Panel builders need a single-phase control transformer to feed contactor coils and control circuits inside machine cabinets. Their machines go to many countries, so one unit must accept every common supply and give either 230 V or 115 V. It must hold its voltage while several contactors pull in together. The cabinet protects it from touch and water, and the installer fits fuses outside it. One person lifts it into place, screws it to a plate that is already drilled, and wires it with a screwdriver.

The maker is a transformer works. No single new tool may cost more than €40,000. Connections are soldered by hand, and each joint must be open to view for inspection.

| Need | Target or limit |
|---|---|
| Supplies, 50/60 Hz | 208, 230, 380, 400, 415, 440, 460, 480, 500, 525, 550 V |
| Output, no load to full load | 230 or 115 V, within 5% |
| Continuous load | 1,600 VA |
| Contactors pulling in | 5,000 VA at power factor 0.5, output at least 85% of nominal |
| Heat given to the cabinet | at most 130 W |
| Winding hot spot in 40 °C air | at most 130 °C |
| Input to output insulation | 4 kV test, creepage at least 8.2 mm |
| Width × depth × height | at most 200 × 170 × 175 mm |
| Mass | at most 20 kg |
| Mounting plate | M6 holes, 145 mm across by 130 mm deep |
| Customer's wires | 1 to 4 mm², with or without ferrule, 15 A; 0.8 × 4 mm screwdriver |
| Push-on connectors | 6.3 × 0.8 mm, also for earth |
| Volume | 5,000 a year |
| Works cost | at most €130 |

## Design

**What the loads ask**

At 230 V, full load is 1,600 / 230 = 7.0 A. At 115 V it is 13.9 A, which sets the terminal's duty. Contactors pulling in draw 5,000 / 230 = 21.7 A, and the output may then fall to 195 V. The winding must therefore have low resistance and low leakage. The 208 V supply gives the highest input current, about 8.1 A with losses.

**Choosing the core**

Steel and copper make up most of the cost, so I want a stamped E and I core in ordinary M400-50A steel, 0.5 mm thick. In the EI 174 size the centre limb is 58 mm wide and each window is 29 × 87 mm. Two windows end to end give the I's plain 174 × 29 mm outline, so little steel is wasted. The outer seams are welded on the plain edges, because 1 mm ridges for the arc to melt would make the I 176 mm long, 2 mm more than the windows give.

With an 82 mm stack the limb has 4,756 mm². At 230 V over 156 turns, 1.474 / (4.44 × 50 × 0.004756) gives 1.40 T over the gross area, or about 1.45 T in the steel itself.

EI 150 would need a 95 mm stack for the same flux. Its window is only 25 mm wide, and this coil builds 24.5 mm before the bobbin wall is counted. EI 192 fits the envelope, but with a 74 mm stack it takes about 13.9 kg of steel against 12.7 kg. With the cost target I take the lighter core.

**Windings one over the other**

Primary and secondary could sit side by side in two chambers, which makes insulation easy. Leakage would then be about 2π·50 × μ0 × 160² × 0.37/0.0245 × 0.029 = 4.4 Ω. At 21.7 A that drops some 95 V, far too much.

I wind them concentrically. The worst case is the 208 V tap, where the outer primary is an idle gap: 2π·50 × μ0 × 160² × 0.38/0.075 × 0.0135 = 0.7 Ω.

**Eleven supplies from eight taps**

A tap for every supply would take twelve primary terminals. Instead, three taps near the start (0, 15 and 31 turns) pair with five further on (156, 272, 313, 340 and 373 turns). The pairs cover all eleven supplies, and the volts per turn vary only from 1.467 to 1.479. The price is that unused taps stay live at up to 550 V, so the rating label must warn of it.

The first 156 turns carry the most current and use 1.8 mm wire. The next 217 use 1.32 mm. Each secondary half has 80 turns of 1.7 mm wire; the halves go in series for 230 V or in parallel for 115 V. Current density is 3.1 to 3.2 A/mm² throughout.

**Keeping 550 V away from the output**

A 0.8 mm wound film barrier takes the coil's full width of 81.5 mm. Tape bands hold the outer primary 7.5 mm and the secondaries 3 mm short of the flanges. Creepage round the barrier's edge is 7.5 + 0.8 + 3 = 11.3 mm. From the inner primary, which fills the full width, it is 7.4 + 0.8 + 3 = 11.2 mm.

The coil clears the outer limbs by 1.8 mm as drawn; how far its long sides bow must be measured on a trial winding. Sleeved taps cross the turns at the rear head, outside the window, which is 5.2 mm fuller for them.

The bobbin is moulded in glass-filled polyamide. Its bore is 58.3 × 83 mm at the waist. Two wedges with a 1 in 50 taper take up the variation in the stack.

**Feet on the core bolts**

The core's bolt holes are 145 mm apart, the same as the plate's holes. Four identical brackets of 2.5 mm steel therefore stand directly on the core bolts, and one die makes them all. A pressed frame round the core would need a much larger tool.

Each foot has a 7 × 18 mm slot. On the 130 mm pattern a 14.5 mm socket clears the front bolt ends by 2 mm: 65 − 7.25 − 55.7.

Phenolic sleeves line the bolt holes and locate the brackets. Laminate rings insulate the rear ends only, so each bolt is earthed at the front and closes no loop round the flux. The earth tab is welded to the core, so no bolt or plastic lies in the earth path.

**Twelve terminals from one tool**

Terminals beside the core would widen the unit. I put them above the coil heads, on rails moulded into the bobbin, where they stay within the depth of the feet. Eight primary poles stand behind the core and four secondary poles in front.

Moulding an eight-pole and a four-pole block would take two large tools. One single-pole housing, 7.5 mm wide, serves both rows and keeps the tool small. Each housing closes its neighbour's open side, and an end plate closes the last.

Inside is a tinned brass bar, 0.8 mm thick because the push-on tab requires it. Its clamping tongue is 2.8 mm wide, so 15 A gives 6.7 A/mm². A sintered steel cage rises on an M3 screw and squeezes the wire against the tongue without a turning screw touching the strands.

The bar's tail is an open fork. The winding wire is laid in from the front, soldered in full view, and covered by a cap two poles wide.

**How it is made**

- Laminations, brackets, bars and the earth tab are stamped. The bars and earth tab keep to one thickness each.
- Bobbin, housings, plates, covers and wedges are moulded. Bobbin, housings and end plates have 0.5° of draft on their main drawn faces.
- Cages are pressed and sintered along the wire's direction, then tapped.
- Barrier, wraps and margin bands are wound from rolls with the coil.
- Studs, nuts, washers and terminal screws are bought in standard sizes.

**Order of assembly**

1. Wind the coil on the bobbin with its barrier and bands.
2. Weld the earth tab to the E pack, slide the pack into the bobbin, close it with the I pack, weld the outer seams and drive the wedges.
3. Fit sleeves, brackets, studs, insulators, washers and nuts.
4. Cap the lead ends and earth blade, then dip in varnish and bake. Terminals come later so that varnish cannot reach them.
5. Press each terminal row together on the bench and snap it on its rail.
6. Solder the leads, inspect, press on the covers, test and label.

**Check against the brief**

- Supplies: met, all eleven.
- Output: met by calculation, against 218.5 to 241.5 V. It is 234.6 to 236.6 V at no load. The 208 V tap has about 1.2 Ω hot, so full load takes off 8 to 10 V and leaves about 226 V. Half that applies at 115 V.
- Pull-in: met by calculation. (1.2 × 0.5 + 0.7 × 0.87) × 21.7 = 26 V, leaving about 210 V, or 91% against 85%. To be confirmed by test.
- Heat: met by calculation at about 105 W, where 130 W is allowed. 0.31 Ω × 8.1² + 0.53 Ω × 7.0² is 46 W cold and 60 W hot; 12.7 kg of steel at 3.5 W/kg adds 45 W. At the grade's limit of 4.0 W/kg the total would be 111 W.
- Continuous load and 130 °C hot spot: to be tested.
- Creepage: met between the turns, 11.2 mm at the least for the 8.2 mm asked. Where the outer primary's leads pass the barrier's edge, only about 4 mm lies outside their sleeving, so the insulation there rests on the sleeves and is to be tested. They are specified for only 600 V, so sleeving rated for the 4 kV test must replace them. Creepage from the sleeves' lower ends, at the turns, is 7.5 + 0.8 + 3 = 11.3 mm. The 4 kV test is still to be done.
- Size: met, 174 × 150 × 156 mm within 200 × 170 × 175 mm.
- Mass: met, 16.8 kg of at most 20 kg.
- Mounting: met. The slots accept 112 to 134 mm in depth, but at the inner positions the bolt ends block a socket.
- Wires and 15 A: the open clamp is 3.2 × 3.0 mm, and the 4.3 mm hole over the screw passes the screwdriver. A 4 mm² wire in a crimped ferrule and the terminal's heating are to be tested.
- Push-on connectors: met for bare connectors, on every pole and for earth. At the poles an insulated one would have to pass a 5 × 8 mm window; one that does must be found, or the window enlarged.
- Tool and works cost: not costed. The EI 174 core, ordinary steel, single-pole housing and shared bracket serve them. Quotes for each tool, the bobbin's first, and a parts and labour sum are needed before release.
- Volume: not shown. 5,000 a year means 65,000 leads soldered by hand; the hours have to be worked out.

Known weak spots: a fitted push-on connector cuts the air path to the core from 9 mm to an estimated 7 mm, still to be checked against the clearance that 550 V needs. The unit does not survive a lasting short circuit without the outside fuses, whose ratings I have yet to work out for each supply.

design.py (build123d, millimetres) builds the pieces and their assembly, and ends with product, the parts list, where each made piece names the folder of its shop programs. Its other words: bodies: what moves as one, the first standing still; joins: how the copies of a body hold; joints: a tree, each at 0 in the pose drawn; stops: copies that meet at the end of a range; couples: gears, screws, belts and cables; order: each copy with the way it comes from, and how far; show: about six seconds of the product at work; in_place: wound, tied or threaded where it sits; yearly: how many are made in a year; spec: the ratings, loads, sizes and flows of such a product; tools: tool points with their payload; harnesses: wires and cables with their ends, holds and runs, cut to length.

FILE: design.py
"""Open-frame single-phase control transformer, 1.6 kVA, 208 to 550 V in, 2 x 115 V out."""
from itertools import accumulate, pairwise
from math import atan2, degrees, radians, tan

from build123d import *


DRAFT = 0.5
SLOPE = tan(radians(DRAFT))

# Core: EI 174, I pack at the bottom. The packs are drawn solid, without sheets or interlocks
CORE_W, STACK, CORE_Z = 174, 82, 3
LIMB, TONGUE, WINDOW_H = CORE_W / 6, CORE_W / 3, CORE_W / 2
SHEET = 0.5
CORE_HOLE = 9
SEAM_Z = CORE_Z + LIMB
COIL_Z = SEAM_Z + WINDOW_H / 2
CORE_TOP = SEAM_Z + WINDOW_H + LIMB
BOLT_X = (CORE_W - LIMB) / 2
BOLT_ZS = (CORE_Z + LIMB / 2, CORE_TOP - LIMB / 2)

# Brackets; the slots take M6 screws, and on a pattern of 145 x 130 a socket passes the core bolts' ends
BRACKET_W, BRACKET_H, BRACKET_T, BRACKET_R = 22, 146, 2.5, 2.5
FOOT_L, FOOT_SLOT_L, FOOT_SLOT_W, FOOT_SLOT_Y = 34, 18, 7, 20.5
BARE_PATCH = 20  # square ground bright on the E pack under each bracket, which earths it

# Core bolts: M6 studs, ISO 4032 nuts, ISO 7093 washers, DIN 6796 conical washers; 5 N m gives 4 kN
BOLT_D, BOLT_L, HEX_AF, NUT_H = 6, 110, 10, 5.2
BOLT_PROUD = 1  # past the rear nut
WASHER_D, WASHER_BORE, WASHER_T = 18, 6.4, 1.6
CONE_D, CONE_T, CONE_RISE = 14, 1.5, 0.25  # pressed down from a free rise of 0.5
INSULATOR_T = 3  # at the rear only, so that each bolt is earthed at its front nut and closes no loop
SLEEVE_D, SLEEVE_L = CORE_HOLE - 0.2, STACK + 2 * BRACKET_T - 1  # lines the hole and locates both brackets

# Flat tabs: IEC 61210, 6.3 x 0.8
TAB_W, TAB_T, TAB_LEAD, TAB_HOLE, TAB_HOLE_AT = 6.3, 0.8, 1, 1.7, 4
TAB_R = 0.7
EARTH_W, EARTH_FOOT, EARTH_STEP, EARTH_SHOULDER, EARTH_L = 12, 7, 3.1, 9, 17

# Bobbin, about the middle of the window
BORE_W, BORE_L = TONGUE + 0.3, STACK + 1  # EI bobbin bore at its waist
TUBE_W, TUBE_L, TUBE_R, ROOT_R = 63.4, 87.6, 2.5, 0.8
BOBBIN_H, COIL_H = WINDOW_H - 0.4, 81.5
FLANGE_W, FLANGE_L, FLANGE_R = 115, 149, 20
PITCH = 7.5
LEAD_SLOTS, LEAD_SLOT_W, LEAD_SLOT_ROOT = 10, 3, 45
RAIL_POCKETS, RAIL_BACK, RAIL_FRONT, RAIL_TOP, RAIL_H, RAIL_WALL = 16, 42, 47.5, 61, 9, 1.4
POCKET_W, POCKET_L = PITCH - RAIL_WALL, RAIL_FRONT - RAIL_BACK - 2 * RAIL_WALL
RAIL_L, RAIL_FOOT_L = RAIL_POCKETS * PITCH + RAIL_WALL, FLANGE_W - 1
POCKET_Y = (RAIL_BACK + RAIL_FRONT) / 2
RIBS, RIB_T = 13, 1.6
RIB_HEIGHTS = ((43, 11), (46, 6), (50, 2.5), (62, 0.4))  # y, height over the flange
WEDGE_W, WEDGE_L, WEDGE_TAPER = 30, 42, 1 / 50
WEDGE_TIP = -15  # a sheet more or less in the stack moves it 12.5 along its seat

# Coil: the build of each layer, from the tube outward, with 0.05 film between layers of wire; its heads are flat
BUILDS = {"Inner primary": 7.9, "Outer primary": 7.4, "Barrier": 0.8, "Inner secondary": 3.8,
          "Interlayer": 0.4, "Outer secondary": 3.8, "Outer wrap": 0.4}
LEAD_OUTS = {"Inner primary": 2.6, "Outer primary": 2.6}  # more at the rear head, where sleeved taps cross the turns
# Bands of tape between end turns and flanges: 7.5 + 0.8 + 3 of creepage from primary to secondary, where 550 V asks 8.2
MARGINS = {"Outer primary": 7.5, "Inner secondary": 3, "Outer secondary": 3}
FACES = dict(zip(BUILDS, pairwise(accumulate(BUILDS.values(), initial=0))))
BULGES = dict(zip(BUILDS, pairwise(accumulate((LEAD_OUTS.get(name, 0) for name in BUILDS), initial=0))))
# Turns, wire, amps, volts: 1.47 V a turn, 1.45 T at 50 Hz. A layer takes one width more than its turns, over grade 2 enamel
WINDINGS = {"Inner primary": (156, 1.8, 8.1, 230),  # 4 layers of 39: 76.4 of 81.5
            "Outer primary": (217, 1.32, 4.4, 320),  # 5 layers of 44: 64 of 66.5
            "Inner secondary": (80, 1.7, 7, 115), "Outer secondary": (80, 1.7, 7, 115)}  # 2 layers of 40: 74.2 of 75.5
# Net and turn at each pole. Pairs of primary taps take 208, 230, 380, 400, 415, 440, 460, 480, 500, 525 and 550 V
TAPS = {"Inner primary": {1: ("P0", 0), 2: ("P22", 15), 3: ("P45", 31), 4: ("P230", 156)},
        "Outer primary": {4: ("P230", 0), 5: ("P400", 116), 6: ("P460", 157), 7: ("P500", 184), 8: ("P550", 217)},
        "Inner secondary": {9: ("A0", 0), 10: ("A115", 80)},
        "Outer secondary": {11: ("B0", 0), 12: ("B115", 80)}}
LEADS = {"Inner primary": ("2.5 mm2", 1.5, 18.5), "Outer primary": ("1.5 mm2", 0, 19),
         "Inner secondary": ("2.5 mm2", 0, 15), "Outer secondary": ("2.5 mm2", 0, 14.3)}
LEAD_INSET, LEAD_WAY = 1.9, 2.9

# Terminal, about the screw's axis at the underside of the current bar; +y points away from the core
PRIMARY_POLES, SECONDARY_POLES, COVER_POLES = 8, 4, 2
POLE_Y, SEAT = 58, -6
POLE_Z = COIL_Z + RAIL_TOP - SEAT
WALL, SIDE_WALL, BACK_WALL = 1.2, 0.9, 1.7
STOP_WALL = 2.2  # under the cage and over the screw, for a screw that is turned past open
ROOM_W, MIDDLE = PITCH - SIDE_WALL, -SIDE_WALL / 2
BACK, TOP, BOTTOM, HEEL = -15.5, 13.2, -18.5, -8
BROW, NOSE, TOE = (4, TOP), (10.5, 7.5), (14, BOTTOM)
LEAN = (TOE[0] - NOSE[0]) / (NOSE[1] - BOTTOM)
TAB_X, TAB_Y, TAB_WINDOW, DRIVER_HOLE = -0.8, -9.7, (5, 8), 4.3  # the hole passes a 0.8 x 4 blade
NOTCH, NOTCH_Y = (1.2, 2, 0.6), -3.5
MOUTH_W, MOUTH_H, MOUTH_X = 5.6, 6.5, -0.25
FUNNEL_Y = 5  # so far in, the entry takes the collar of a DIN 46228-4 ferrule for 4 mm2
PLAY = 0.15
PEG_L, CRUSH, BARB, BARB_H, BARB_PLAY = 6, 0.04, 0.8, 3, 0.1
POST_W, POST_T = 4, 1.9  # stands on a rib of the bobbin, under the screwdriver's push
LAP, LAP_T, LAP_PLAY = 2, 0.8, 0.05  # covers the seam toward the core: 9 mm of air path from the flat tab
SOCKET_D, SOCKET_L, GRIP, PIN_LEAD = 2.2, 5.5, 0.1, 0.3
PINS = ((8.7, 4), (5.4, -7), (-12.6, 0.3))  # over the entry, under it, and in the tab's notch
COVER_W, COVER_PIN_L = COVER_POLES * PITCH - PLAY, 3
SCREW_D, SCREW_L, SCREW_PITCH, SCREW_HEAD_D, SCREW_HEAD_H, SCREW_SLOT = 3, 8, 0.5, 5.5, 2, (0.8, 0.85)  # ISO 1207 M3
SCREW_Z = TAB_T + SCREW_L
CAGE_W, CAGE_L, CAGE_R, CAGE_FLOOR, CAGE_ROOF, CAGE_PLAY = 6.2, 6, 0.3, 2, 3.2, 0.2
THROAT_W, OPENING = 3.2, 3  # takes 4 mm2 wire
CAGE_TOP, GUIDE = TAB_T + CAGE_PLAY + CAGE_ROOF, CAGE_L / 2 + CAGE_PLAY
FLOOR, SILL = -OPENING - CAGE_FLOOR - PLAY / 2, -(OPENING + MOUTH_H) / 2
BAY = FLOOR - STOP_WALL
BAR_W, BAR_EDGE, BAR_TIP = THROAT_W - 2 * CAGE_PLAY, 3.2, CAGE_L / 2
WEB_Y, WING_Z, WING_H, TAB_TOP = -4.5, SEAT + WALL, 3, 10.5
KEY_Y, KEY_Z, KEY_L, KEY_H = TAB_Y - TAB_W / 2, WING_Z + WING_H, 2.5, 4.2  # notch that anchors the flat tab
FORK_W, FORK_Z, FORK_TIP, FORK_ROOT = 4.2, -13.5, 10, 5.5
FORK_MOUTH, FORK_THROAT = 2.2, 1  # each size of wire wedges in the slot
NECK_X, NECK_TOP, NECK_FOOT, TAIL_Z = TAB_X + TAB_R + TAB_T / 2, WING_Z + WING_H + 1, WING_Z - 1, -8.5

# Labels
FILM_T, FILM_R = 0.2, 1
LABEL, STICKER, STICKER_AT, MARKER = (80, 40), (16, 5), (14, -38), (SECONDARY_POLES * PITCH - 0.5, 7)


def bent_section(plane, points, thickness, radius):
    """The edge of a strip bent along a centre line."""
    with BuildSketch(plane) as section:
        with BuildLine():
            FilletPolyline(*points, radius=radius + thickness / 2)
        trace(line_width=thickness)
    return section.sketch


def drafted_outline(width, length, radius):
    """A rounded rectangle that narrows from y = 0 toward both ends."""
    x, y = width / 2 - SLOPE * length / 2, length / 2
    with BuildSketch() as outline:
        Polygon((width / 2, 0), (x, y), (-x, y), (-width / 2, 0), (-x, -y), (x, -y), align=None)
        fillet([v for v in outline.vertices() if abs(v.Y) > 1], radius)
    return outline.sketch


def make_e_pack():
    with BuildPart() as pack:
        with BuildSketch(Plane.XZ):
            Rectangle(CORE_W, WINDOW_H + LIMB, align=(Align.CENTER, Align.MIN))
            with GridLocations(TONGUE + LIMB, 0, 2, 1):
                Rectangle(LIMB, WINDOW_H, align=(Align.CENTER, Align.MIN), mode=Mode.SUBTRACT)
            with Locations((0, WINDOW_H + LIMB / 2)), GridLocations(2 * BOLT_X, 0, 2, 1):
                Circle(CORE_HOLE / 2, mode=Mode.SUBTRACT)
        extrude(amount=STACK / 2, both=True)
    return pack.part


def make_i_pack():
    with BuildPart() as pack:
        with BuildSketch(Plane.XZ):
            Rectangle(CORE_W, LIMB, align=(Align.CENTER, Align.MAX))
            with Locations((0, -LIMB / 2)), GridLocations(2 * BOLT_X, 0, 2, 1):
                Circle(CORE_HOLE / 2, mode=Mode.SUBTRACT)
        extrude(amount=STACK / 2, both=True)
    return pack.part


def make_bobbin():
    top, tip = BOBBIN_H / 2, FLANGE_L / 2
    with BuildPart() as rib:
        for y, height in RIB_HEIGHTS:
            with BuildSketch(Plane.XZ.offset(-y)), Locations((0, top - 1)):
                Rectangle(RIB_T - 2 * SLOPE * (y - RAIL_BACK), height + 1, align=(Align.CENTER, Align.MIN))
        loft(ruled=True)
    with BuildPart() as rail:
        with Locations((0, RAIL_BACK, top)):
            Box(RAIL_FOOT_L, TUBE_L / 2 - RAIL_BACK, RAIL_TOP - top, align=(Align.CENTER, Align.MIN, Align.MIN))
        with Locations((0, RAIL_BACK, RAIL_TOP)):
            Box(RAIL_L, RAIL_FRONT - RAIL_BACK, RAIL_H, align=(Align.CENTER, Align.MIN, Align.MAX))
        with BuildSketch(Plane.YZ):  # draft of the face toward the core
            Polygon((RAIL_BACK, top), (RAIL_BACK + SLOPE * (RAIL_TOP - top), RAIL_TOP), (RAIL_BACK, RAIL_TOP), align=None)
        extrude(amount=FLANGE_W, both=True, mode=Mode.SUBTRACT)
        with BuildSketch(Plane.XY.offset(RAIL_TOP)), Locations((0, POCKET_Y)), GridLocations(PITCH, 0, RAIL_POCKETS, 1):
            Rectangle(POCKET_W, POCKET_L)
        extrude(amount=RAIL_WALL - RAIL_H, taper=DRAFT, mode=Mode.SUBTRACT)
        with GridLocations(PITCH, 0, RIBS, 1):
            add(rib.part)
    with BuildPart() as bobbin:
        # Flanges, thinner toward their tips
        root, edge, brim = COIL_H / 2, COIL_H / 2 + SLOPE * tip, top - SLOPE * (tip - TUBE_L / 2)
        with BuildSketch(Plane.YZ):
            Polygon((0, root), (tip, edge), (tip, brim), (TUBE_L / 2, top), (0, top), align=None)
            Polygon((0, -top), (tip, -top), (tip, -edge), (0, -root), align=None)
            mirror(about=Plane.YZ)
        extrude(amount=FLANGE_W, both=True)
        extrude(drafted_outline(FLANGE_W, FLANGE_L, FLANGE_R), BOBBIN_H, both=True, mode=Mode.INTERSECT)
        # Lead slots in the upper flange
        near, far = LEAD_SLOT_W / 2, LEAD_SLOT_W / 2 + SLOPE * (tip - LEAD_SLOT_ROOT)
        with BuildSketch():
            with GridLocations(PITCH, 0, LEAD_SLOTS, 1):
                Polygon((near, LEAD_SLOT_ROOT), (far, tip), (-far, tip), (-near, LEAD_SLOT_ROOT), align=None)
            mirror(about=Plane.XZ)
        extrude(amount=top, dir=(0, 0, 1), mode=Mode.SUBTRACT)
        # Tube and bore
        extrude(drafted_outline(TUBE_W, TUBE_L, TUBE_R), top, both=True)
        fillet([e for e in bobbin.edges(Select.NEW) if abs(e.center().Z) < edge], ROOT_R)
        with BuildSketch():
            Rectangle(BORE_W, BORE_L)
        extrude(amount=top, both=True, taper=-DRAFT, mode=Mode.SUBTRACT)
        # Seats of the wedges
        for depth in (0, top):
            with BuildSketch(Plane.XY.offset(-depth)):
                Rectangle(WEDGE_W + 1 + 2 * WEDGE_TAPER * depth, BORE_L + 2 * WEDGE_TAPER * depth)
        loft(mode=Mode.SUBTRACT)
        with PolarLocations(0, 2):
            add(rail.part)
    return bobbin.part


def coil_section(name):
    with BuildSketch() as ring:
        for build, bulge, mode in zip(FACES[name][::-1], BULGES[name][::-1], (Mode.ADD, Mode.SUBTRACT)):
            with Locations((0, bulge / 2)):
                RectangleRounded(TUBE_W + 2 * build, TUBE_L + 2 * build + bulge, TUBE_R + build, mode=mode)
    return ring.sketch


def layer_top(name):
    return COIL_H / 2 - MARGINS.get(name, 0)


def lead_start(winding, n):
    """Where the lead to pole n leaves the winding's end."""
    x, side = POLES[n - 1]
    return x, side * (TUBE_L / 2 + FACES[winding][1] - LEAD_INSET) + (BULGES[winding][1] if side > 0 else 0)


def coil_layer(name):
    """The room that one winding or wrap fills."""
    section = coil_section(name)
    with BuildPart() as layer:
        extrude(section, layer_top(name), both=True)
    return layer.part


def margin_band(winding):
    """Tape built up with the winding, layer by layer, round its leads. The lower band is drawn like the upper"""
    section = coil_section(winding)
    with BuildPart() as band:
        extrude(section, MARGINS[winding])
        with Locations(*[lead_start(winding, n) for n in TAPS[winding]]):
            Hole(LEAD_WAY / 2)
    return band.part


def make_primary_margin():
    return margin_band("Outer primary")


def make_inner_secondary_margin():
    return margin_band("Inner secondary")


def make_outer_secondary_margin():
    return margin_band("Outer secondary")


def make_inner_primary():
    """Wound from flange to flange, into the rounded corners of the bobbin."""
    layer = coil_layer("Inner primary")
    with BuildPart() as winding:
        add(layer)
        fillet([e for end in winding.faces().filter_by(Axis.Z) for e in end.inner_wires()[0].edges()], ROOT_R)
    return winding.part


def make_outer_primary():
    return coil_layer("Outer primary")


def make_barrier():
    return coil_layer("Barrier")


def make_inner_secondary():
    return coil_layer("Inner secondary")


def make_interlayer():
    return coil_layer("Interlayer")


def make_outer_secondary():
    return coil_layer("Outer secondary")


def make_outer_wrap():
    return coil_layer("Outer wrap")


def make_wedge():
    tip, head, gap = WEDGE_TIP, WEDGE_TIP - WEDGE_L, (BORE_L - STACK) / 2
    with BuildPart() as wedge:
        with BuildSketch(Plane.YZ):
            Polygon((head, 0), (tip, 0), (tip, gap - WEDGE_TAPER * tip), (head, gap - WEDGE_TAPER * head), align=None)
        extrude(amount=WEDGE_W / 2, both=True)
    return wedge.part


def make_bracket():
    mid = BRACKET_T / 2
    section = bent_section(Plane.YZ, [(mid, BRACKET_H), (mid, mid), (FOOT_L, mid)], BRACKET_T, BRACKET_R)
    with BuildPart() as bracket:
        extrude(section, BRACKET_W / 2, both=True)
        with BuildSketch(Plane.XZ), Locations(*[(0, z) for z in BOLT_ZS]):
            Circle(CORE_HOLE / 2)
        extrude(amount=-BRACKET_T, mode=Mode.SUBTRACT)
        with BuildSketch(), Locations((0, FOOT_SLOT_Y)):
            SlotOverall(FOOT_SLOT_L, FOOT_SLOT_W, rotation=90)
        extrude(amount=BRACKET_T, mode=Mode.SUBTRACT)
    return bracket.part


def bolt_ring(diameter, height):
    with BuildPart() as ring:
        Cylinder(diameter / 2, height, align=(Align.CENTER, Align.CENTER, Align.MIN))
        Hole(WASHER_BORE / 2)
    return ring.part


def make_bolt_insulator():
    return bolt_ring(WASHER_D, INSULATOR_T)


def make_bolt_sleeve():
    return bolt_ring(SLEEVE_D, SLEEVE_L)


def flat_tab(plane, middle, root, tip):
    """The blade for a 6.3 mm receptacle, with its lead-in and detent hole."""
    with BuildSketch(plane) as blade:
        with Locations((middle, root)):
            Rectangle(TAB_W, tip - root, align=(Align.CENTER, Align.MIN))
        chamfer(blade.vertices().group_by(Axis.Y)[-1], TAB_LEAD)
        with Locations((middle, tip - TAB_HOLE_AT)):
            Circle(TAB_HOLE / 2, mode=Mode.SUBTRACT)
    return blade.sketch


def make_earth_tab():
    """A cranked tab whose foot is welded on the core, so that no bolt or plastic lies in the earth path.
    A plugging force of 96 N gives 240 MPa in the crank."""
    low, high = TAB_T / 2, TAB_T / 2 + EARTH_STEP
    section = bent_section(Plane.YZ, [(0, low), (EARTH_FOOT, low), (EARTH_FOOT, high), (EARTH_SHOULDER, high)], TAB_T, TAB_R)
    blade = flat_tab(Plane.XY.offset(high), 0, EARTH_SHOULDER, EARTH_L)
    with BuildPart() as tab:
        extrude(section, EARTH_W / 2, both=True)
        extrude(blade, TAB_T / 2, both=True)
    return tab.part


def from_open_side(outline, depth):
    """A sketch on the housing's open side, extruded away from it with draft."""
    with BuildPart() as body:
        extrude(outline, depth, dir=(-1, 0, 0))
        draft(body.faces().filter_by(Axis.X, reverse=True), Plane((ROOM_W / 2, 0, 0), z_dir=(-1, 0, 0)), DRAFT)
    return body.part


def front(z, depth=0):
    """The point of a terminal's sloping front at a height, or so far behind it."""
    return NOSE[0] + LEAN * (NOSE[1] - z) - depth, z


def press_pin(length):
    with BuildPart() as pin:
        Cylinder((SOCKET_D + GRIP) / 2, length, align=(Align.CENTER, Align.CENTER, Align.MIN))
        chamfer(pin.edges().group_by(Axis.Z)[-1], PIN_LEAD)
    return pin.part


def housing_rooms():
    """The hollows of a terminal housing, all open to its +x side."""
    head, boss = SCREW_HEAD_D / 2 + CAGE_PLAY, SOCKET_D + 2 * WALL
    web_back, web_front = WEB_Y - TAB_T / 2 - PLAY, WEB_Y + TAB_T / 2 + PLAY
    rooms = [(BACK + BACK_WALL, -GUIDE - WALL, WING_Z - PLAY, TOP - WALL),  # well of the flat tab
             (-GUIDE, GUIDE, FLOOR, CAGE_TOP + OPENING + 2 * PLAY),  # guide of the cage
             (-SCREW_D / 2 - CAGE_PLAY, SCREW_D / 2 + CAGE_PLAY, 0, SCREW_Z),  # between the ledges that take the driver's push
             (-head, head, SCREW_Z - PLAY, TOP - STOP_WALL),  # room of the captive head
             (web_back, 0, -TAB_R, TAB_T + PLAY),  # seat of the bar
             (web_back, web_front, BAY, 0)]  # slot of its web
    lintel = SILL + MOUTH_H + WALL
    with BuildSketch(Plane.YZ.offset(ROOM_W / 2)) as outline:
        # Solder bay, open below and in front
        with Locations((HEEL - PLAY, BAY)):
            Rectangle(TOE[0] - HEEL, -BOTTOM, align=(Align.MIN, Align.MAX))
        # Cored brow
        Polygon((GUIDE + WALL, lintel), front(lintel, WALL), front(NOSE[1] - WALL / 2, WALL), (GUIDE + WALL, TOP - STOP_WALL),
                align=None)
        # Bosses of the pins
        with Locations(*[(y - boss / 2, z) for y, z in PINS[:2]]):
            Rectangle(TOE[0], boss, align=(Align.MIN, Align.CENTER), mode=Mode.SUBTRACT)
        for y0, y1, z0, z1 in rooms:
            with Locations((y0, z0)):
                Rectangle(y1 - y0, z1 - z0, align=(Align.MIN, Align.MIN))
        with Locations((KEY_Y + KEY_L - PLAY, KEY_Z + PLAY)):  # rib in the tab's notch
            Rectangle(2 * KEY_L, KEY_H - 2 * PLAY, align=(Align.MAX, Align.MIN), mode=Mode.SUBTRACT)
    pockets = [from_open_side(face, ROOM_W) for face in outline.sketch.faces()]
    with BuildPart() as hollows:
        add(pockets)
        with Locations((MIDDLE - PITCH / 2, 0, BAY + PLAY)):  # post
            Box(POST_T, POST_W, -2 * BOTTOM, align=(Align.MIN, Align.CENTER, Align.MAX), mode=Mode.SUBTRACT)
    return hollows.part


def front_openings():
    """The wire entry, full size up to a short funnel before the cage, and the socket of the cover's pin."""
    flare = 2 * SLOPE * (TOE[0] - FUNNEL_Y)
    seat_y, seat_z = front(PINS[1][1], WALL)
    with BuildPart() as openings:
        for y, x, size in ((GUIDE - PLAY, 0, (THROAT_W, OPENING)), (FUNNEL_Y, MOUTH_X, (MOUTH_W, MOUTH_H)),
                           (TOE[0], MOUTH_X, (MOUTH_W + flare, MOUTH_H + flare))):
            with BuildSketch(Plane.XZ.offset(-y)), Locations((x, -OPENING / 2)):
                Rectangle(*size)
        loft(ruled=True)
        with BuildSketch(Plane.XZ.offset(-TOE[0])), Locations((MIDDLE, seat_z)):
            Circle(SOCKET_D / 2)
        extrude(amount=TOE[0] - seat_y + COVER_PIN_L + PIN_LEAD)
    return openings.part


def roof_openings():
    with BuildPart() as openings:
        with BuildSketch(Plane.XY.offset(TOP)):
            Circle(DRIVER_HOLE / 2)
            with Locations((TAB_X, TAB_Y)):
                Rectangle(*TAB_WINDOW)
        extrude(amount=-STOP_WALL - PLAY)
        with Locations((ROOM_W / 2, NOTCH_Y, TOP)):  # notch at the joint between poles
            Box(*NOTCH, align=(Align.MAX, Align.CENTER, Align.MAX))
    return openings.part


def on_rib(y):
    """The point on the tail of a bobbin rib that lies under a place of the terminal."""
    (y0, high), (y1, low) = RIB_HEIGHTS[-2:]
    return y, COIL_Z + BOBBIN_H / 2 + high + (low - high) * (POLE_Y + y - y0) / (y1 - y0) - POLE_Z


def make_terminal_housing():
    arm, catch, post = RAIL_FRONT - POLE_Y, SEAT - RAIL_H - BARB_PLAY, POST_W / 2
    open_side, shut_side = ROOM_W / 2, ROOM_W / 2 - PITCH
    hollows, pin = [housing_rooms(), front_openings(), roof_openings()], press_pin(LAP)
    with BuildSketch(Plane.YZ.offset(open_side)) as outline:
        Polygon((BACK, SEAT), (HEEL, SEAT), (HEEL, BOTTOM), (-post, BOTTOM), on_rib(-post), on_rib(post), (post, BOTTOM),
                front(BOTTOM, WALL), front(SILL, WALL), front(SILL), NOSE, BROW, (BACK, TOP), align=None)
        # Snap arm that catches under the rail
        Polygon((arm, SEAT), (arm, catch), (arm - BARB, catch), (arm - BARB, catch - BARB), (arm + WALL / 3, catch - BARB_H),
                (arm + WALL, catch - BARB_H), (arm + WALL, SEAT), align=None)
    body = from_open_side(outline.sketch, PITCH)
    with BuildPart() as peg:  # its two crests are crushed in the rail's pocket
        x, y, crest = POCKET_W / 2 - PLAY, POCKET_L / 2 - PLAY, POCKET_L / 2 + CRUSH
        with BuildSketch(Plane.XY.offset(SEAT + PLAY)), Locations((0, POCKET_Y - POLE_Y)):
            Polygon((x, y), (0, crest), (-x, y), (-x, -y), (0, -crest), (x, -y), align=None)
        extrude(amount=-PEG_L - PLAY, taper=DRAFT)
        chamfer(peg.edges().group_by(Axis.Z)[0], PIN_LEAD)
    with BuildPart() as housing:
        add([body, peg.part])
        add(hollows, mode=Mode.SUBTRACT)
        # Pins and lap on the open side; sockets and rebate for the neighbour's on the shut side
        with Locations(Plane.YZ.offset(open_side)), Locations(*PINS):
            add(pin)
        with Locations((open_side, BACK, SEAT)):
            Box(LAP - LAP_PLAY, LAP_T, TOP - SEAT, align=Align.MIN)
        with BuildSketch(Plane.YZ.offset(shut_side)), Locations(*PINS):
            Circle(SOCKET_D / 2)
        extrude(amount=SOCKET_L, mode=Mode.SUBTRACT)
        with Locations((shut_side, BACK, SEAT)):
            Box(LAP, LAP_T + LAP_PLAY, TOP - SEAT, align=Align.MIN, mode=Mode.SUBTRACT)
    return housing.part


def make_end_plate():
    back = BACK + LAP_T + LAP_PLAY
    with BuildPart() as plate:
        with BuildSketch(Plane.YZ):
            Polygon((back, SEAT), (HEEL, SEAT), (HEEL, BOTTOM), TOE, NOSE, BROW, (back, TOP), align=None)
        extrude(amount=LAP, taper=DRAFT)
        with Locations(Plane.YZ), Locations(*PINS):
            Hole(SOCKET_D / 2)
    return plate.part


def make_solder_cover():
    """Closes the bays of two poles once their leads are soldered, and is prised off to inspect them."""
    pin = press_pin(COVER_PIN_L + WALL / 2)
    with BuildPart() as cover:
        with BuildSketch(Plane.YZ):
            Polygon(front(BOTTOM, WALL), TOE, front(SILL - PLAY), front(SILL - PLAY, WALL), align=None)
        extrude(amount=COVER_W / 2, both=True)
        with Locations(Pos(0, *front(PINS[1][1], WALL / 2)) * Rot(90, 0, 0)), GridLocations(PITCH, 0, COVER_POLES, 1):
            add(pin)
    return cover.part


def tongue_outline():
    """The bar from above: clamping tongue and shoulder."""
    return [(-BAR_W / 2, BAR_TIP), (BAR_W / 2, BAR_TIP), (BAR_W / 2, -GUIDE), (BAR_EDGE, -GUIDE)]


def fork_slot():
    return [(FORK_MOUTH / 2, FORK_TIP), (FORK_THROAT / 2, FORK_ROOT), (-FORK_THROAT / 2, FORK_ROOT), (-FORK_MOUTH / 2, FORK_TIP)]


def make_current_bar():
    mid = TAB_T / 2
    run = [(BAR_TIP, mid), (WEB_Y, mid), (WEB_Y, FORK_Z), (FORK_TIP, FORK_Z)]
    spine = bent_section(Plane.YZ.offset(BAR_EDGE), run, TAB_T, TAB_R)
    wing = bent_section(Plane.XY.offset(WING_Z), [(BAR_EDGE, WEB_Y), (TAB_X, WEB_Y), (TAB_X, TAB_Y)], TAB_T, TAB_R)
    blade = flat_tab(Plane.YZ.offset(TAB_X), TAB_Y, WING_Z, TAB_TOP)
    with BuildPart() as bar:
        extrude(spine, BAR_EDGE + FORK_W / 2, dir=(-1, 0, 0))
        # Tongue
        with BuildSketch(Plane.XY.offset(NECK_TOP)):
            Rectangle(PITCH, 2 * PITCH)
            Polygon(*tongue_outline(), (BAR_EDGE, -PITCH), (-BAR_W / 2, -PITCH), align=None, mode=Mode.SUBTRACT)
        extrude(amount=TAB_T - NECK_TOP, mode=Mode.SUBTRACT)
        # Neck, from whose edge the flat tab is folded
        with Locations((NECK_X, WEB_Y, NECK_FOOT)):
            Box(PITCH, 2 * TAB_T, NECK_TOP - NECK_FOOT, align=(Align.MAX, Align.CENTER, Align.MIN), mode=Mode.SUBTRACT)
        # Solder tail, clear of the housing's walls; the lead is laid into its fork from the front
        with Locations((FORK_W / 2, 0, TAIL_Z)):
            Box(PITCH, 2 * FORK_TIP, -FORK_Z, align=(Align.MIN, Align.CENTER, Align.MAX), mode=Mode.SUBTRACT)
        with BuildSketch(Plane.XY.offset(FORK_Z)):
            Polygon(*fork_slot(), align=None)
        extrude(amount=TAB_T, both=True, mode=Mode.SUBTRACT)
        # Flat tab
        extrude(wing, WING_H, dir=(0, 0, 1))
        extrude(blade, mid, both=True)
        with Locations((TAB_X, KEY_Y, KEY_Z)):
            Box(TAB_T, KEY_L, KEY_H, align=(Align.CENTER, Align.MIN, Align.MIN), mode=Mode.SUBTRACT)
    return bar.part


def cage_window():
    with BuildSketch(Plane.XZ) as window, Locations((0, -OPENING)):
        RectangleRounded(THROAT_W, OPENING + CAGE_TOP - CAGE_ROOF, CAGE_R, align=(Align.CENTER, Align.MIN))
    return window.sketch


def cage_outline():
    with BuildSketch(Plane.XZ) as outline, Locations((0, CAGE_TOP)):
        RectangleRounded(CAGE_W, CAGE_TOP + OPENING + CAGE_FLOOR, 2 * CAGE_R, align=(Align.CENTER, Align.MAX))
    return outline.sketch


def make_clamp_cage():
    outline, window = cage_outline(), cage_window()
    with BuildPart() as cage:
        extrude(outline, CAGE_L / 2, both=True)
        extrude(window, CAGE_L / 2, both=True, mode=Mode.SUBTRACT)
        Cylinder(SCREW_D / 2, CAGE_TOP, align=(Align.CENTER, Align.CENTER, Align.MIN), mode=Mode.SUBTRACT)
    return cage.part


def film(size):
    with BuildPart() as label:
        with BuildSketch():
            RectangleRounded(*size, FILM_R)
        extrude(amount=FILM_T)
    return label.part


def make_rating_label():
    return film(LABEL)


def make_test_sticker():
    return film(STICKER)


def make_marker_strip():
    return film(MARKER)


def make_core_bolt():
    with BuildPart() as bolt:
        Cylinder(BOLT_D / 2, BOLT_L, align=(Align.CENTER, Align.CENTER, Align.MAX))
        chamfer(bolt.edges().filter_by(GeomType.CIRCLE), 0.6)
    return bolt.part


def make_nut():
    with BuildPart() as nut:
        Cylinder(HEX_AF * 0.58, NUT_H, align=(Align.CENTER, Align.CENTER, Align.MIN))
        chamfer(nut.edges().filter_by(GeomType.CIRCLE), 0.7)
        with BuildSketch():
            RegularPolygon(HEX_AF / 2, 6, major_radius=False)
        extrude(amount=NUT_H, mode=Mode.INTERSECT)
        Hole(BOLT_D / 2)
    return nut.part


def make_washer():
    return bolt_ring(WASHER_D, WASHER_T)


def make_conical_washer():
    bore, rim = WASHER_BORE / 2, CONE_D / 2
    with BuildPart() as washer:
        with BuildSketch(Plane.XZ):
            Polygon((bore, CONE_RISE), (rim, 0), (rim, CONE_T), (bore, CONE_T + CONE_RISE), align=None)
        revolve()
    return washer.part


def make_terminal_screw():
    with BuildPart() as screw:
        Cylinder(SCREW_HEAD_D / 2, SCREW_HEAD_H, align=(Align.CENTER, Align.CENTER, Align.MIN))
        fillet(screw.edges().group_by(Axis.Z)[-1], 0.3)
        Cylinder(SCREW_D / 2, SCREW_L, align=(Align.CENTER, Align.CENTER, Align.MAX))
        with Locations((0, 0, SCREW_HEAD_H)):
            Box(2 * SCREW_HEAD_D, *SCREW_SLOT, align=(Align.CENTER, Align.CENTER, Align.MAX), mode=Mode.SUBTRACT)
    return screw.part


# Places of the poles: the primary's behind the core, the secondary's in front, both from the same end
POLES = [((k - (PRIMARY_POLES - 1) / 2) * PITCH, side)
         for side, count in ((1, PRIMARY_POLES), (-1, SECONDARY_POLES)) for k in range(count)]
BRACKET_FACE = STACK / 2 + BRACKET_T
REAR_SEAT = BRACKET_FACE + INSULATOR_T + WASHER_T
BOLTS = [(x, z) for x in (-BOLT_X, BOLT_X) for z in BOLT_ZS]


def facing(side):
    return Rot(0, 0, 90 - 90 * side)


if __name__ == "__main__":
    poles = [Pos(x, side * POLE_Y, POLE_Z) * facing(side) for x, side in POLES]
    brow = degrees(atan2(NOSE[1] - BROW[1], NOSE[0] - BROW[0]))
    on_brow = Pos(0, (BROW[0] + NOSE[0]) / 2, (BROW[1] + NOSE[1]) / 2) * Rot(brow, 0, 0)
    markers = [Pos((SECONDARY_POLES - 1) * PITCH / 2, 0, 0) * pole * on_brow for pole in poles[::SECONDARY_POLES]]
    covers = [Pos((COVER_POLES - 1) * PITCH / 2, 0, 0) * pole * Pos(MIDDLE, 0, 0) for pole in poles[::COVER_POLES]]
    bands = {name: [Pos(0, 0, COIL_Z + z) for z in (layer_top(name), -COIL_H / 2)] for name in MARGINS}
    rearward, forward = Rot(-90, 0, 0), Rot(90, 0, 0)
    primary_band, inner_band, outer_band = make_primary_margin(), make_inner_secondary_margin(), make_outer_secondary_margin()
    wedge, bracket, insulator, marker = make_wedge(), make_bracket(), make_bolt_insulator(), make_marker_strip()
    bolt, nut, washer, screw = make_core_bolt(), make_nut(), make_washer(), make_terminal_screw()
    sleeve, cone, cover = make_bolt_sleeve(), make_conical_washer(), make_solder_cover()
    housing, end_plate, bar, cage = make_terminal_housing(), make_end_plate(), make_current_bar(), make_clamp_cage()
    assembly = Compound(children=[
        Pos(0, 0, SEAM_Z) * make_e_pack(),  # E pack-1
        Pos(0, 0, SEAM_Z) * make_i_pack(),  # I pack-1
        Pos(0, 0, COIL_Z) * make_bobbin(),  # Bobbin-1
        Pos(0, 0, COIL_Z) * make_inner_primary(),  # Inner primary-1
        Pos(0, 0, COIL_Z) * make_outer_primary(),  # Outer primary-1
        Pos(0, 0, COIL_Z) * make_barrier(),  # Barrier-1
        Pos(0, 0, COIL_Z) * make_inner_secondary(),  # Inner secondary-1
        Pos(0, 0, COIL_Z) * make_interlayer(),  # Interlayer-1
        Pos(0, 0, COIL_Z) * make_outer_secondary(),  # Outer secondary-1
        Pos(0, 0, COIL_Z) * make_outer_wrap(),  # Outer wrap-1
        *[place * primary_band for place in bands["Outer primary"]],  # Primary margin
        *[place * inner_band for place in bands["Inner secondary"]],  # Inner secondary margin
        *[place * outer_band for place in bands["Outer secondary"]],  # Outer secondary margin
        *[facing(side) * Pos(0, -STACK / 2, COIL_Z) * forward * wedge for side in (1, -1)],  # Wedge
        *[Pos(x, side * STACK / 2, 0) * facing(side) * bracket for side in (1, -1) for x in (-BOLT_X, BOLT_X)],  # Bracket
        Pos((CORE_W - EARTH_W) / 2, STACK / 2, CORE_TOP) * facing(-1) * make_earth_tab(),  # Earth tab-1
        *[Pos(x, -SLEEVE_L / 2, z) * rearward * sleeve for x, z in BOLTS],  # Bolt sleeve
        *[Pos(x, BRACKET_FACE, z) * rearward * insulator for x, z in BOLTS],  # Bolt insulator
        *[Pos(x, BRACKET_FACE + INSULATOR_T, z) * rearward * washer for x, z in BOLTS],  # Washer
        *[Pos(x, REAR_SEAT, z) * rearward * nut for x, z in BOLTS],  # Nut
        *[Pos(x, REAR_SEAT + NUT_H + BOLT_PROUD, z) * rearward * bolt for x, z in BOLTS],  # Core bolt
        *[Pos(x, -BRACKET_FACE, z) * forward * washer for x, z in BOLTS],  # Washer
        *[Pos(x, -BRACKET_FACE - WASHER_T, z) * forward * cone for x, z in BOLTS],  # Conical washer
        *[Pos(x, -BRACKET_FACE - WASHER_T - CONE_T - CONE_RISE, z) * forward * nut for x, z in BOLTS],  # Nut
        *[pole * housing for pole in poles],  # Terminal housing
        *[pole * bar for pole in poles],  # Current bar
        *[pole * cage for pole in poles],  # Clamp cage
        *[pole * Pos(0, 0, SCREW_Z) * screw for pole in poles],  # Terminal screw
        *[pole * Pos(ROOM_W / 2, 0, 0) * end_plate for pole in poles[PRIMARY_POLES - 1:PRIMARY_POLES + 1]],  # End plate
        *[place * cover for place in covers],  # Solder cover
        *[place * marker for place in markers],  # Marker strip
        Pos(0, 0, CORE_TOP) * make_rating_label(),  # Rating label-1
        Pos(*STICKER_AT, CORE_TOP) * make_test_sticker(),  # Test sticker-1
    ])


def copies(name, first, last):
    return [f"{name}-{n}" for n in range(first, last + 1)]


def block_steps(block):
    """On the bench each cage slips over its bar's tongue, takes its screw and slides into a housing, which the next one
    shuts. The finished block snaps onto its rail."""
    numbers, side, plate = BLOCKS[block]
    clamps = [{"group": f"clamp {n}", "steps": [{"put": [f"Current bar-{n}"]},
                                                {"put": [f"Clamp cage-{n}"], "from": [0, side, 0], "travel": 15},
                                                {"put": [f"Terminal screw-{n}"], "from": [0, 0, 1], "travel": 12}]}
              for n in numbers]
    first, *rest = [part for n in numbers for part in (f"Terminal housing-{n}", f"@clamp {n}")]
    row = [{"put": [first]}, *[{"put": [part], "from": [side, 0, 0], "travel": 12} for part in (*rest, plate)]]
    return [*clamps, {"group": block, "steps": row}, {"put": [f"@{block}"], "from": [0, 0, 1], "travel": 40}]


def leads(n, block):
    """The sleeved winding wire rises through a flange slot, is wedged in the fork and soldered from the open front."""
    x, side = POLES[n - 1]
    harness = {"name": f"Lead {n}", "after": f"@{block}", "ends": {}, "runs": [], "wires": []}
    for winding in (w for w in WINDINGS if n in TAPS[w]):
        (net, turn), (size, lean, length), (_, wire, amps, _) = TAPS[winding][n], LEADS[winding], WINDINGS[winding]
        wedged = FORK_ROOT + (FORK_TIP - FORK_ROOT) * (wire - FORK_THROAT) / (FORK_MOUTH - FORK_THROAT)
        tap, fork = f"turn{turn}", f"fork{turn}"
        harness["ends"][tap] = {"on": f"{winding}-1", "by": "lead", "out": [0, side * lean, 1],
                                "at": [*lead_start(winding, n), COIL_Z + layer_top(winding)]}
        harness["ends"][fork] = {"on": f"Current bar-{n}", "by": "solder", "out": [0, -side * lean / 3, -1],
                                 "at": [x, side * (POLE_Y + wedged), POLE_Z + FORK_Z - TAB_T / 2]}
        harness["runs"].append([tap, length, fork])
        harness["wires"].append([net, f"{tap}.1", f"{fork}.1", f"{size} yellow PTFE 600 V", amps])
    return harness


NUMBERED = list(enumerate(POLES, 1))
# Poles in the order of stacking, side of the core, end plate
BLOCKS = {"primary block": (range(1, PRIMARY_POLES + 1), 1, "End plate-1"),
          "secondary block": (range(len(POLES), PRIMARY_POLES, -1), -1, "End plate-2")}
LAYERS = [f"{name}-1" for name in BUILDS]
BANDS = {"Outer primary-1": copies("Primary margin", 1, 2), "Inner secondary-1": copies("Inner secondary margin", 1, 2),
         "Outer secondary-1": copies("Outer secondary margin", 1, 2)}
SHUT = 360 * OPENING / SCREW_PITCH
YELLOW_ZINC, BEIGE, CORE_GREY, TAPE = "#b4b06a zinc steel", "#d6c996 plastic", "#918e7c steel", "#a08a2c plastic"
MADE = {"E pack": ("electrical steel M400-50A", CORE_GREY), "I pack": ("electrical steel M400-50A", CORE_GREY),
        "Bobbin": ("PA6-GF30 V0", "#7d3a2c plastic"),
        **{name: ("copper winding", "copper") for name in WINDINGS},
        "Barrier": ("insulation winding", "white plastic"), "Interlayer": ("insulation winding", "white plastic"),
        **{name: ("insulation winding", TAPE)
           for name in ("Outer wrap", "Primary margin", "Inner secondary margin", "Outer secondary margin")},
        "Wedge": ("PA6-GF30 V0", BEIGE), "Bracket": ("steel DC01", YELLOW_ZINC), "Earth tab": ("structural steel S355", "nickel"),
        "Bolt insulator": ("G10 laminate", BEIGE), "Bolt sleeve": ("phenolic laminate", "brown plastic"),
        **{name: ("PA6 V0", BEIGE)
           for name in ("Terminal housing", "End plate", "Solder cover")},
        "Current bar": ("brass C260", "tin"), "Clamp cage": ("sintered steel", "zinc steel"),
        "Marker strip": ("polyester film", "#f3eed8 plastic"), "Rating label": ("polyester film", "white plastic"),
        "Test sticker": ("polyester film", "#dcc02a plastic")}

product = {
    "name": "Single-phase control transformer 1.6 kVA",
    "yearly": 5000,
    "pieces": {
        **{name: {"folder": name.lower().replace(" ", "_"), "material": material, "finish": finish}
           for name, (material, finish) in MADE.items()},
        "Core bolt": {"bought": f"ROD M6x{BOLT_L}", "material": "bolt steel 23MnB4", "finish": YELLOW_ZINC},
        "Nut": {"bought": "ISO4032 M6", "material": "cold-heading steel C10C", "finish": YELLOW_ZINC},
        "Washer": {"bought": "large washer ISO 7093 M6", "material": "mild steel S235", "finish": YELLOW_ZINC, "grams": 2.8},
        "Conical washer": {"bought": "conical spring washer DIN 6796 M6", "material": "spring steel", "finish": YELLOW_ZINC,
                           "grams": 1.4},
        "Terminal screw": {"bought": f"slotted cheese head screw ISO 1207 M3x{SCREW_L} 8.8", "material": "bolt steel 23MnB4",
                           "finish": "zinc steel", "grams": 0.7,
                           "threads": [{"male": True, "d": SCREW_D, "pitch": SCREW_PITCH, "from": [0, 0, 0], "to": [0, 0, -SCREW_L]}]}},
    "bodies": {"frame": ["E pack-1"],
               **{f"screw {n}": [f"Terminal screw-{n}"] for n, _ in NUMBERED},
               **{f"cage {n}": [f"Clamp cage-{n}"] for n, _ in NUMBERED}},
    "joins": [
        ["E pack-1", "I pack-1", "weld"],  # TIG along the two outer seams only; the centre limb just butts
        ["Earth tab-1", "E pack-1", "weld"],  # TIG, along the foot's edges
        *[[outer, inner, "glue"] for inner, outer in zip(["Bobbin-1", *LAYERS], LAYERS)],
        *[[band, winding, "glue"] for winding, pair in BANDS.items() for band in pair],
        *[[wedge, other, "glue"] for wedge in copies("Wedge", 1, 2) for other in ("Bobbin-1", "E pack-1")],
        *[[f"Terminal housing-{n}", "Bobbin-1", "snap"] for n, _ in NUMBERED],
        *[[*pair, "press"] for numbers, _, plate in BLOCKS.values()  # three pins a pole share out the screws' torque
          for pair in pairwise([*(f"Terminal housing-{n}" for n in numbers), plate])],
        *[[f"Solder cover-{(n - 1) // COVER_POLES + 1}", f"Terminal housing-{n}", "press"] for n, _ in NUMBERED],
        *[[f"Marker strip-{(n - 1) // SECONDARY_POLES + 1}", f"Terminal housing-{n}", "glue"] for n, _ in NUMBERED],
        ["Rating label-1", "E pack-1", "glue"], ["Test sticker-1", "E pack-1", "glue"]],
    "joints": [joint for n, (x, side) in NUMBERED for joint in (
        {"name": f"screw {n}", "type": "hinge", "on": "frame", "moves": f"screw {n}",
         "at": [x, side * POLE_Y, POLE_Z + SCREW_L], "axis": [0, 0, -1], "range": [0, SHUT]},
        {"name": f"cage {n}", "type": "slide", "on": "frame", "moves": f"cage {n}",
         "at": [x, side * POLE_Y, POLE_Z], "axis": [0, 0, 1], "range": [0, OPENING]})],
    "couples": [{"follows": f"cage {n}", "drive": f"screw {n}", "ratio": SCREW_PITCH / 360,
                 "between": [f"Clamp cage-{n}", f"Terminal screw-{n}"]} for n, _ in NUMBERED],
    "stops": [{"joint": f"cage {n}", "at": at, "between": [f"Clamp cage-{n}", f"{stop}-{n}"]}
              for n, _ in NUMBERED for at, stop in ((0, "Terminal housing"), (OPENING, "Current bar"))],
    "harnesses": [leads(n, block) for block, (numbers, _, _) in BLOCKS.items() for n in numbers],
    "order": [
        {"put": ["Bobbin-1"]},
        *[{"put": [part], "in_place": "wound"} for layer in LAYERS for part in (*BANDS.get(layer, ()), layer)],
        {"group": "earthed pack", "steps": [{"put": ["E pack-1"]}, {"put": ["Earth tab-1"], "from": [0, 0, 1], "travel": 10}]},
        {"put": ["@earthed pack"], "from": [0, 0, 1], "travel": 120},
        {"put": ["I pack-1"], "from": [0, 0, -1], "travel": 30},
        {"put": copies("Wedge", 1, 2), "from": [0, 0, -1], "travel": 120},
        {"put": copies("Bolt sleeve", 1, 4), "from": [0, 1, 0], "travel": 125},
        {"put": copies("Bracket", 1, 2), "from": [0, 1, 0], "travel": 50},
        {"put": copies("Bracket", 3, 4), "from": [0, -1, 0], "travel": 50},
        {"put": copies("Core bolt", 1, 4), "from": [0, 1, 0], "travel": 140},
        {"put": copies("Bolt insulator", 1, 4), "from": [0, 1, 0], "travel": 50},
        {"put": copies("Washer", 1, 4), "from": [0, 1, 0], "travel": 50},
        {"put": copies("Nut", 1, 4), "from": [0, 1, 0], "travel": 50},
        {"put": copies("Washer", 5, 8), "from": [0, -1, 0], "travel": 50},
        {"put": copies("Conical washer", 1, 4), "from": [0, -1, 0], "travel": 50},
        {"put": copies("Nut", 5, 8), "from": [0, -1, 0], "travel": 50},
        # The unit is dipped and baked here, before it has terminals, with caps on the tinned lead ends and the earth blade;
        # no step says so
        *[step for block in BLOCKS for step in block_steps(block)],
        *[{"put": [f"Solder cover-{k}"], "from": [0, side, 0], "travel": 15}
          for k, (_, side) in enumerate(POLES[::COVER_POLES], 1)],
        {"put": [*copies("Marker strip", 1, 3), "Rating label-1", "Test sticker-1"], "from": [0, 0, 1], "travel": 20}],
    "show": [{"move": {f"screw {n}": turn for n, _ in NUMBERED}, "seconds": 3} for turn in (SHUT, 0)],
    # Highest tap's volts, lowest tap's amps, VA for watts; ka is a short at the 230 V output, cleared by outside fuses
    "spec": {"volts": 550, "amps": 8.1, "watts": 1600, "hz": 50, "ka": 0.33, "watts_lost": 105, "cooling": "AN", "ip": 0,
             "grams": 16800, "size": [CORE_W, STACK + 2 * FOOT_L, POLE_Z + TOP],
             "mates": [["E pack-1", "EI core 174"], ["Bobbin-1", "EI bobbin 174"], ["Bracket-1", "foot slot 7"],
                       ["Earth tab-1", "flat tab 6.3"], ["Current bar-1", "flat tab 6.3"]],
             "swap": {"pull": [0, 0, 1], "grip": "E pack-1", "release": "four foot screws", "live": False, "tools": True},
             "work": [{"drive": "screw 1", "by": "hand", "out": "cage 1", "travel": OPENING, "newtons": 1200}],  # by screwdriver
             "loads": [{"joint": "screw 1", "newton_metres": 0.5}]},
}
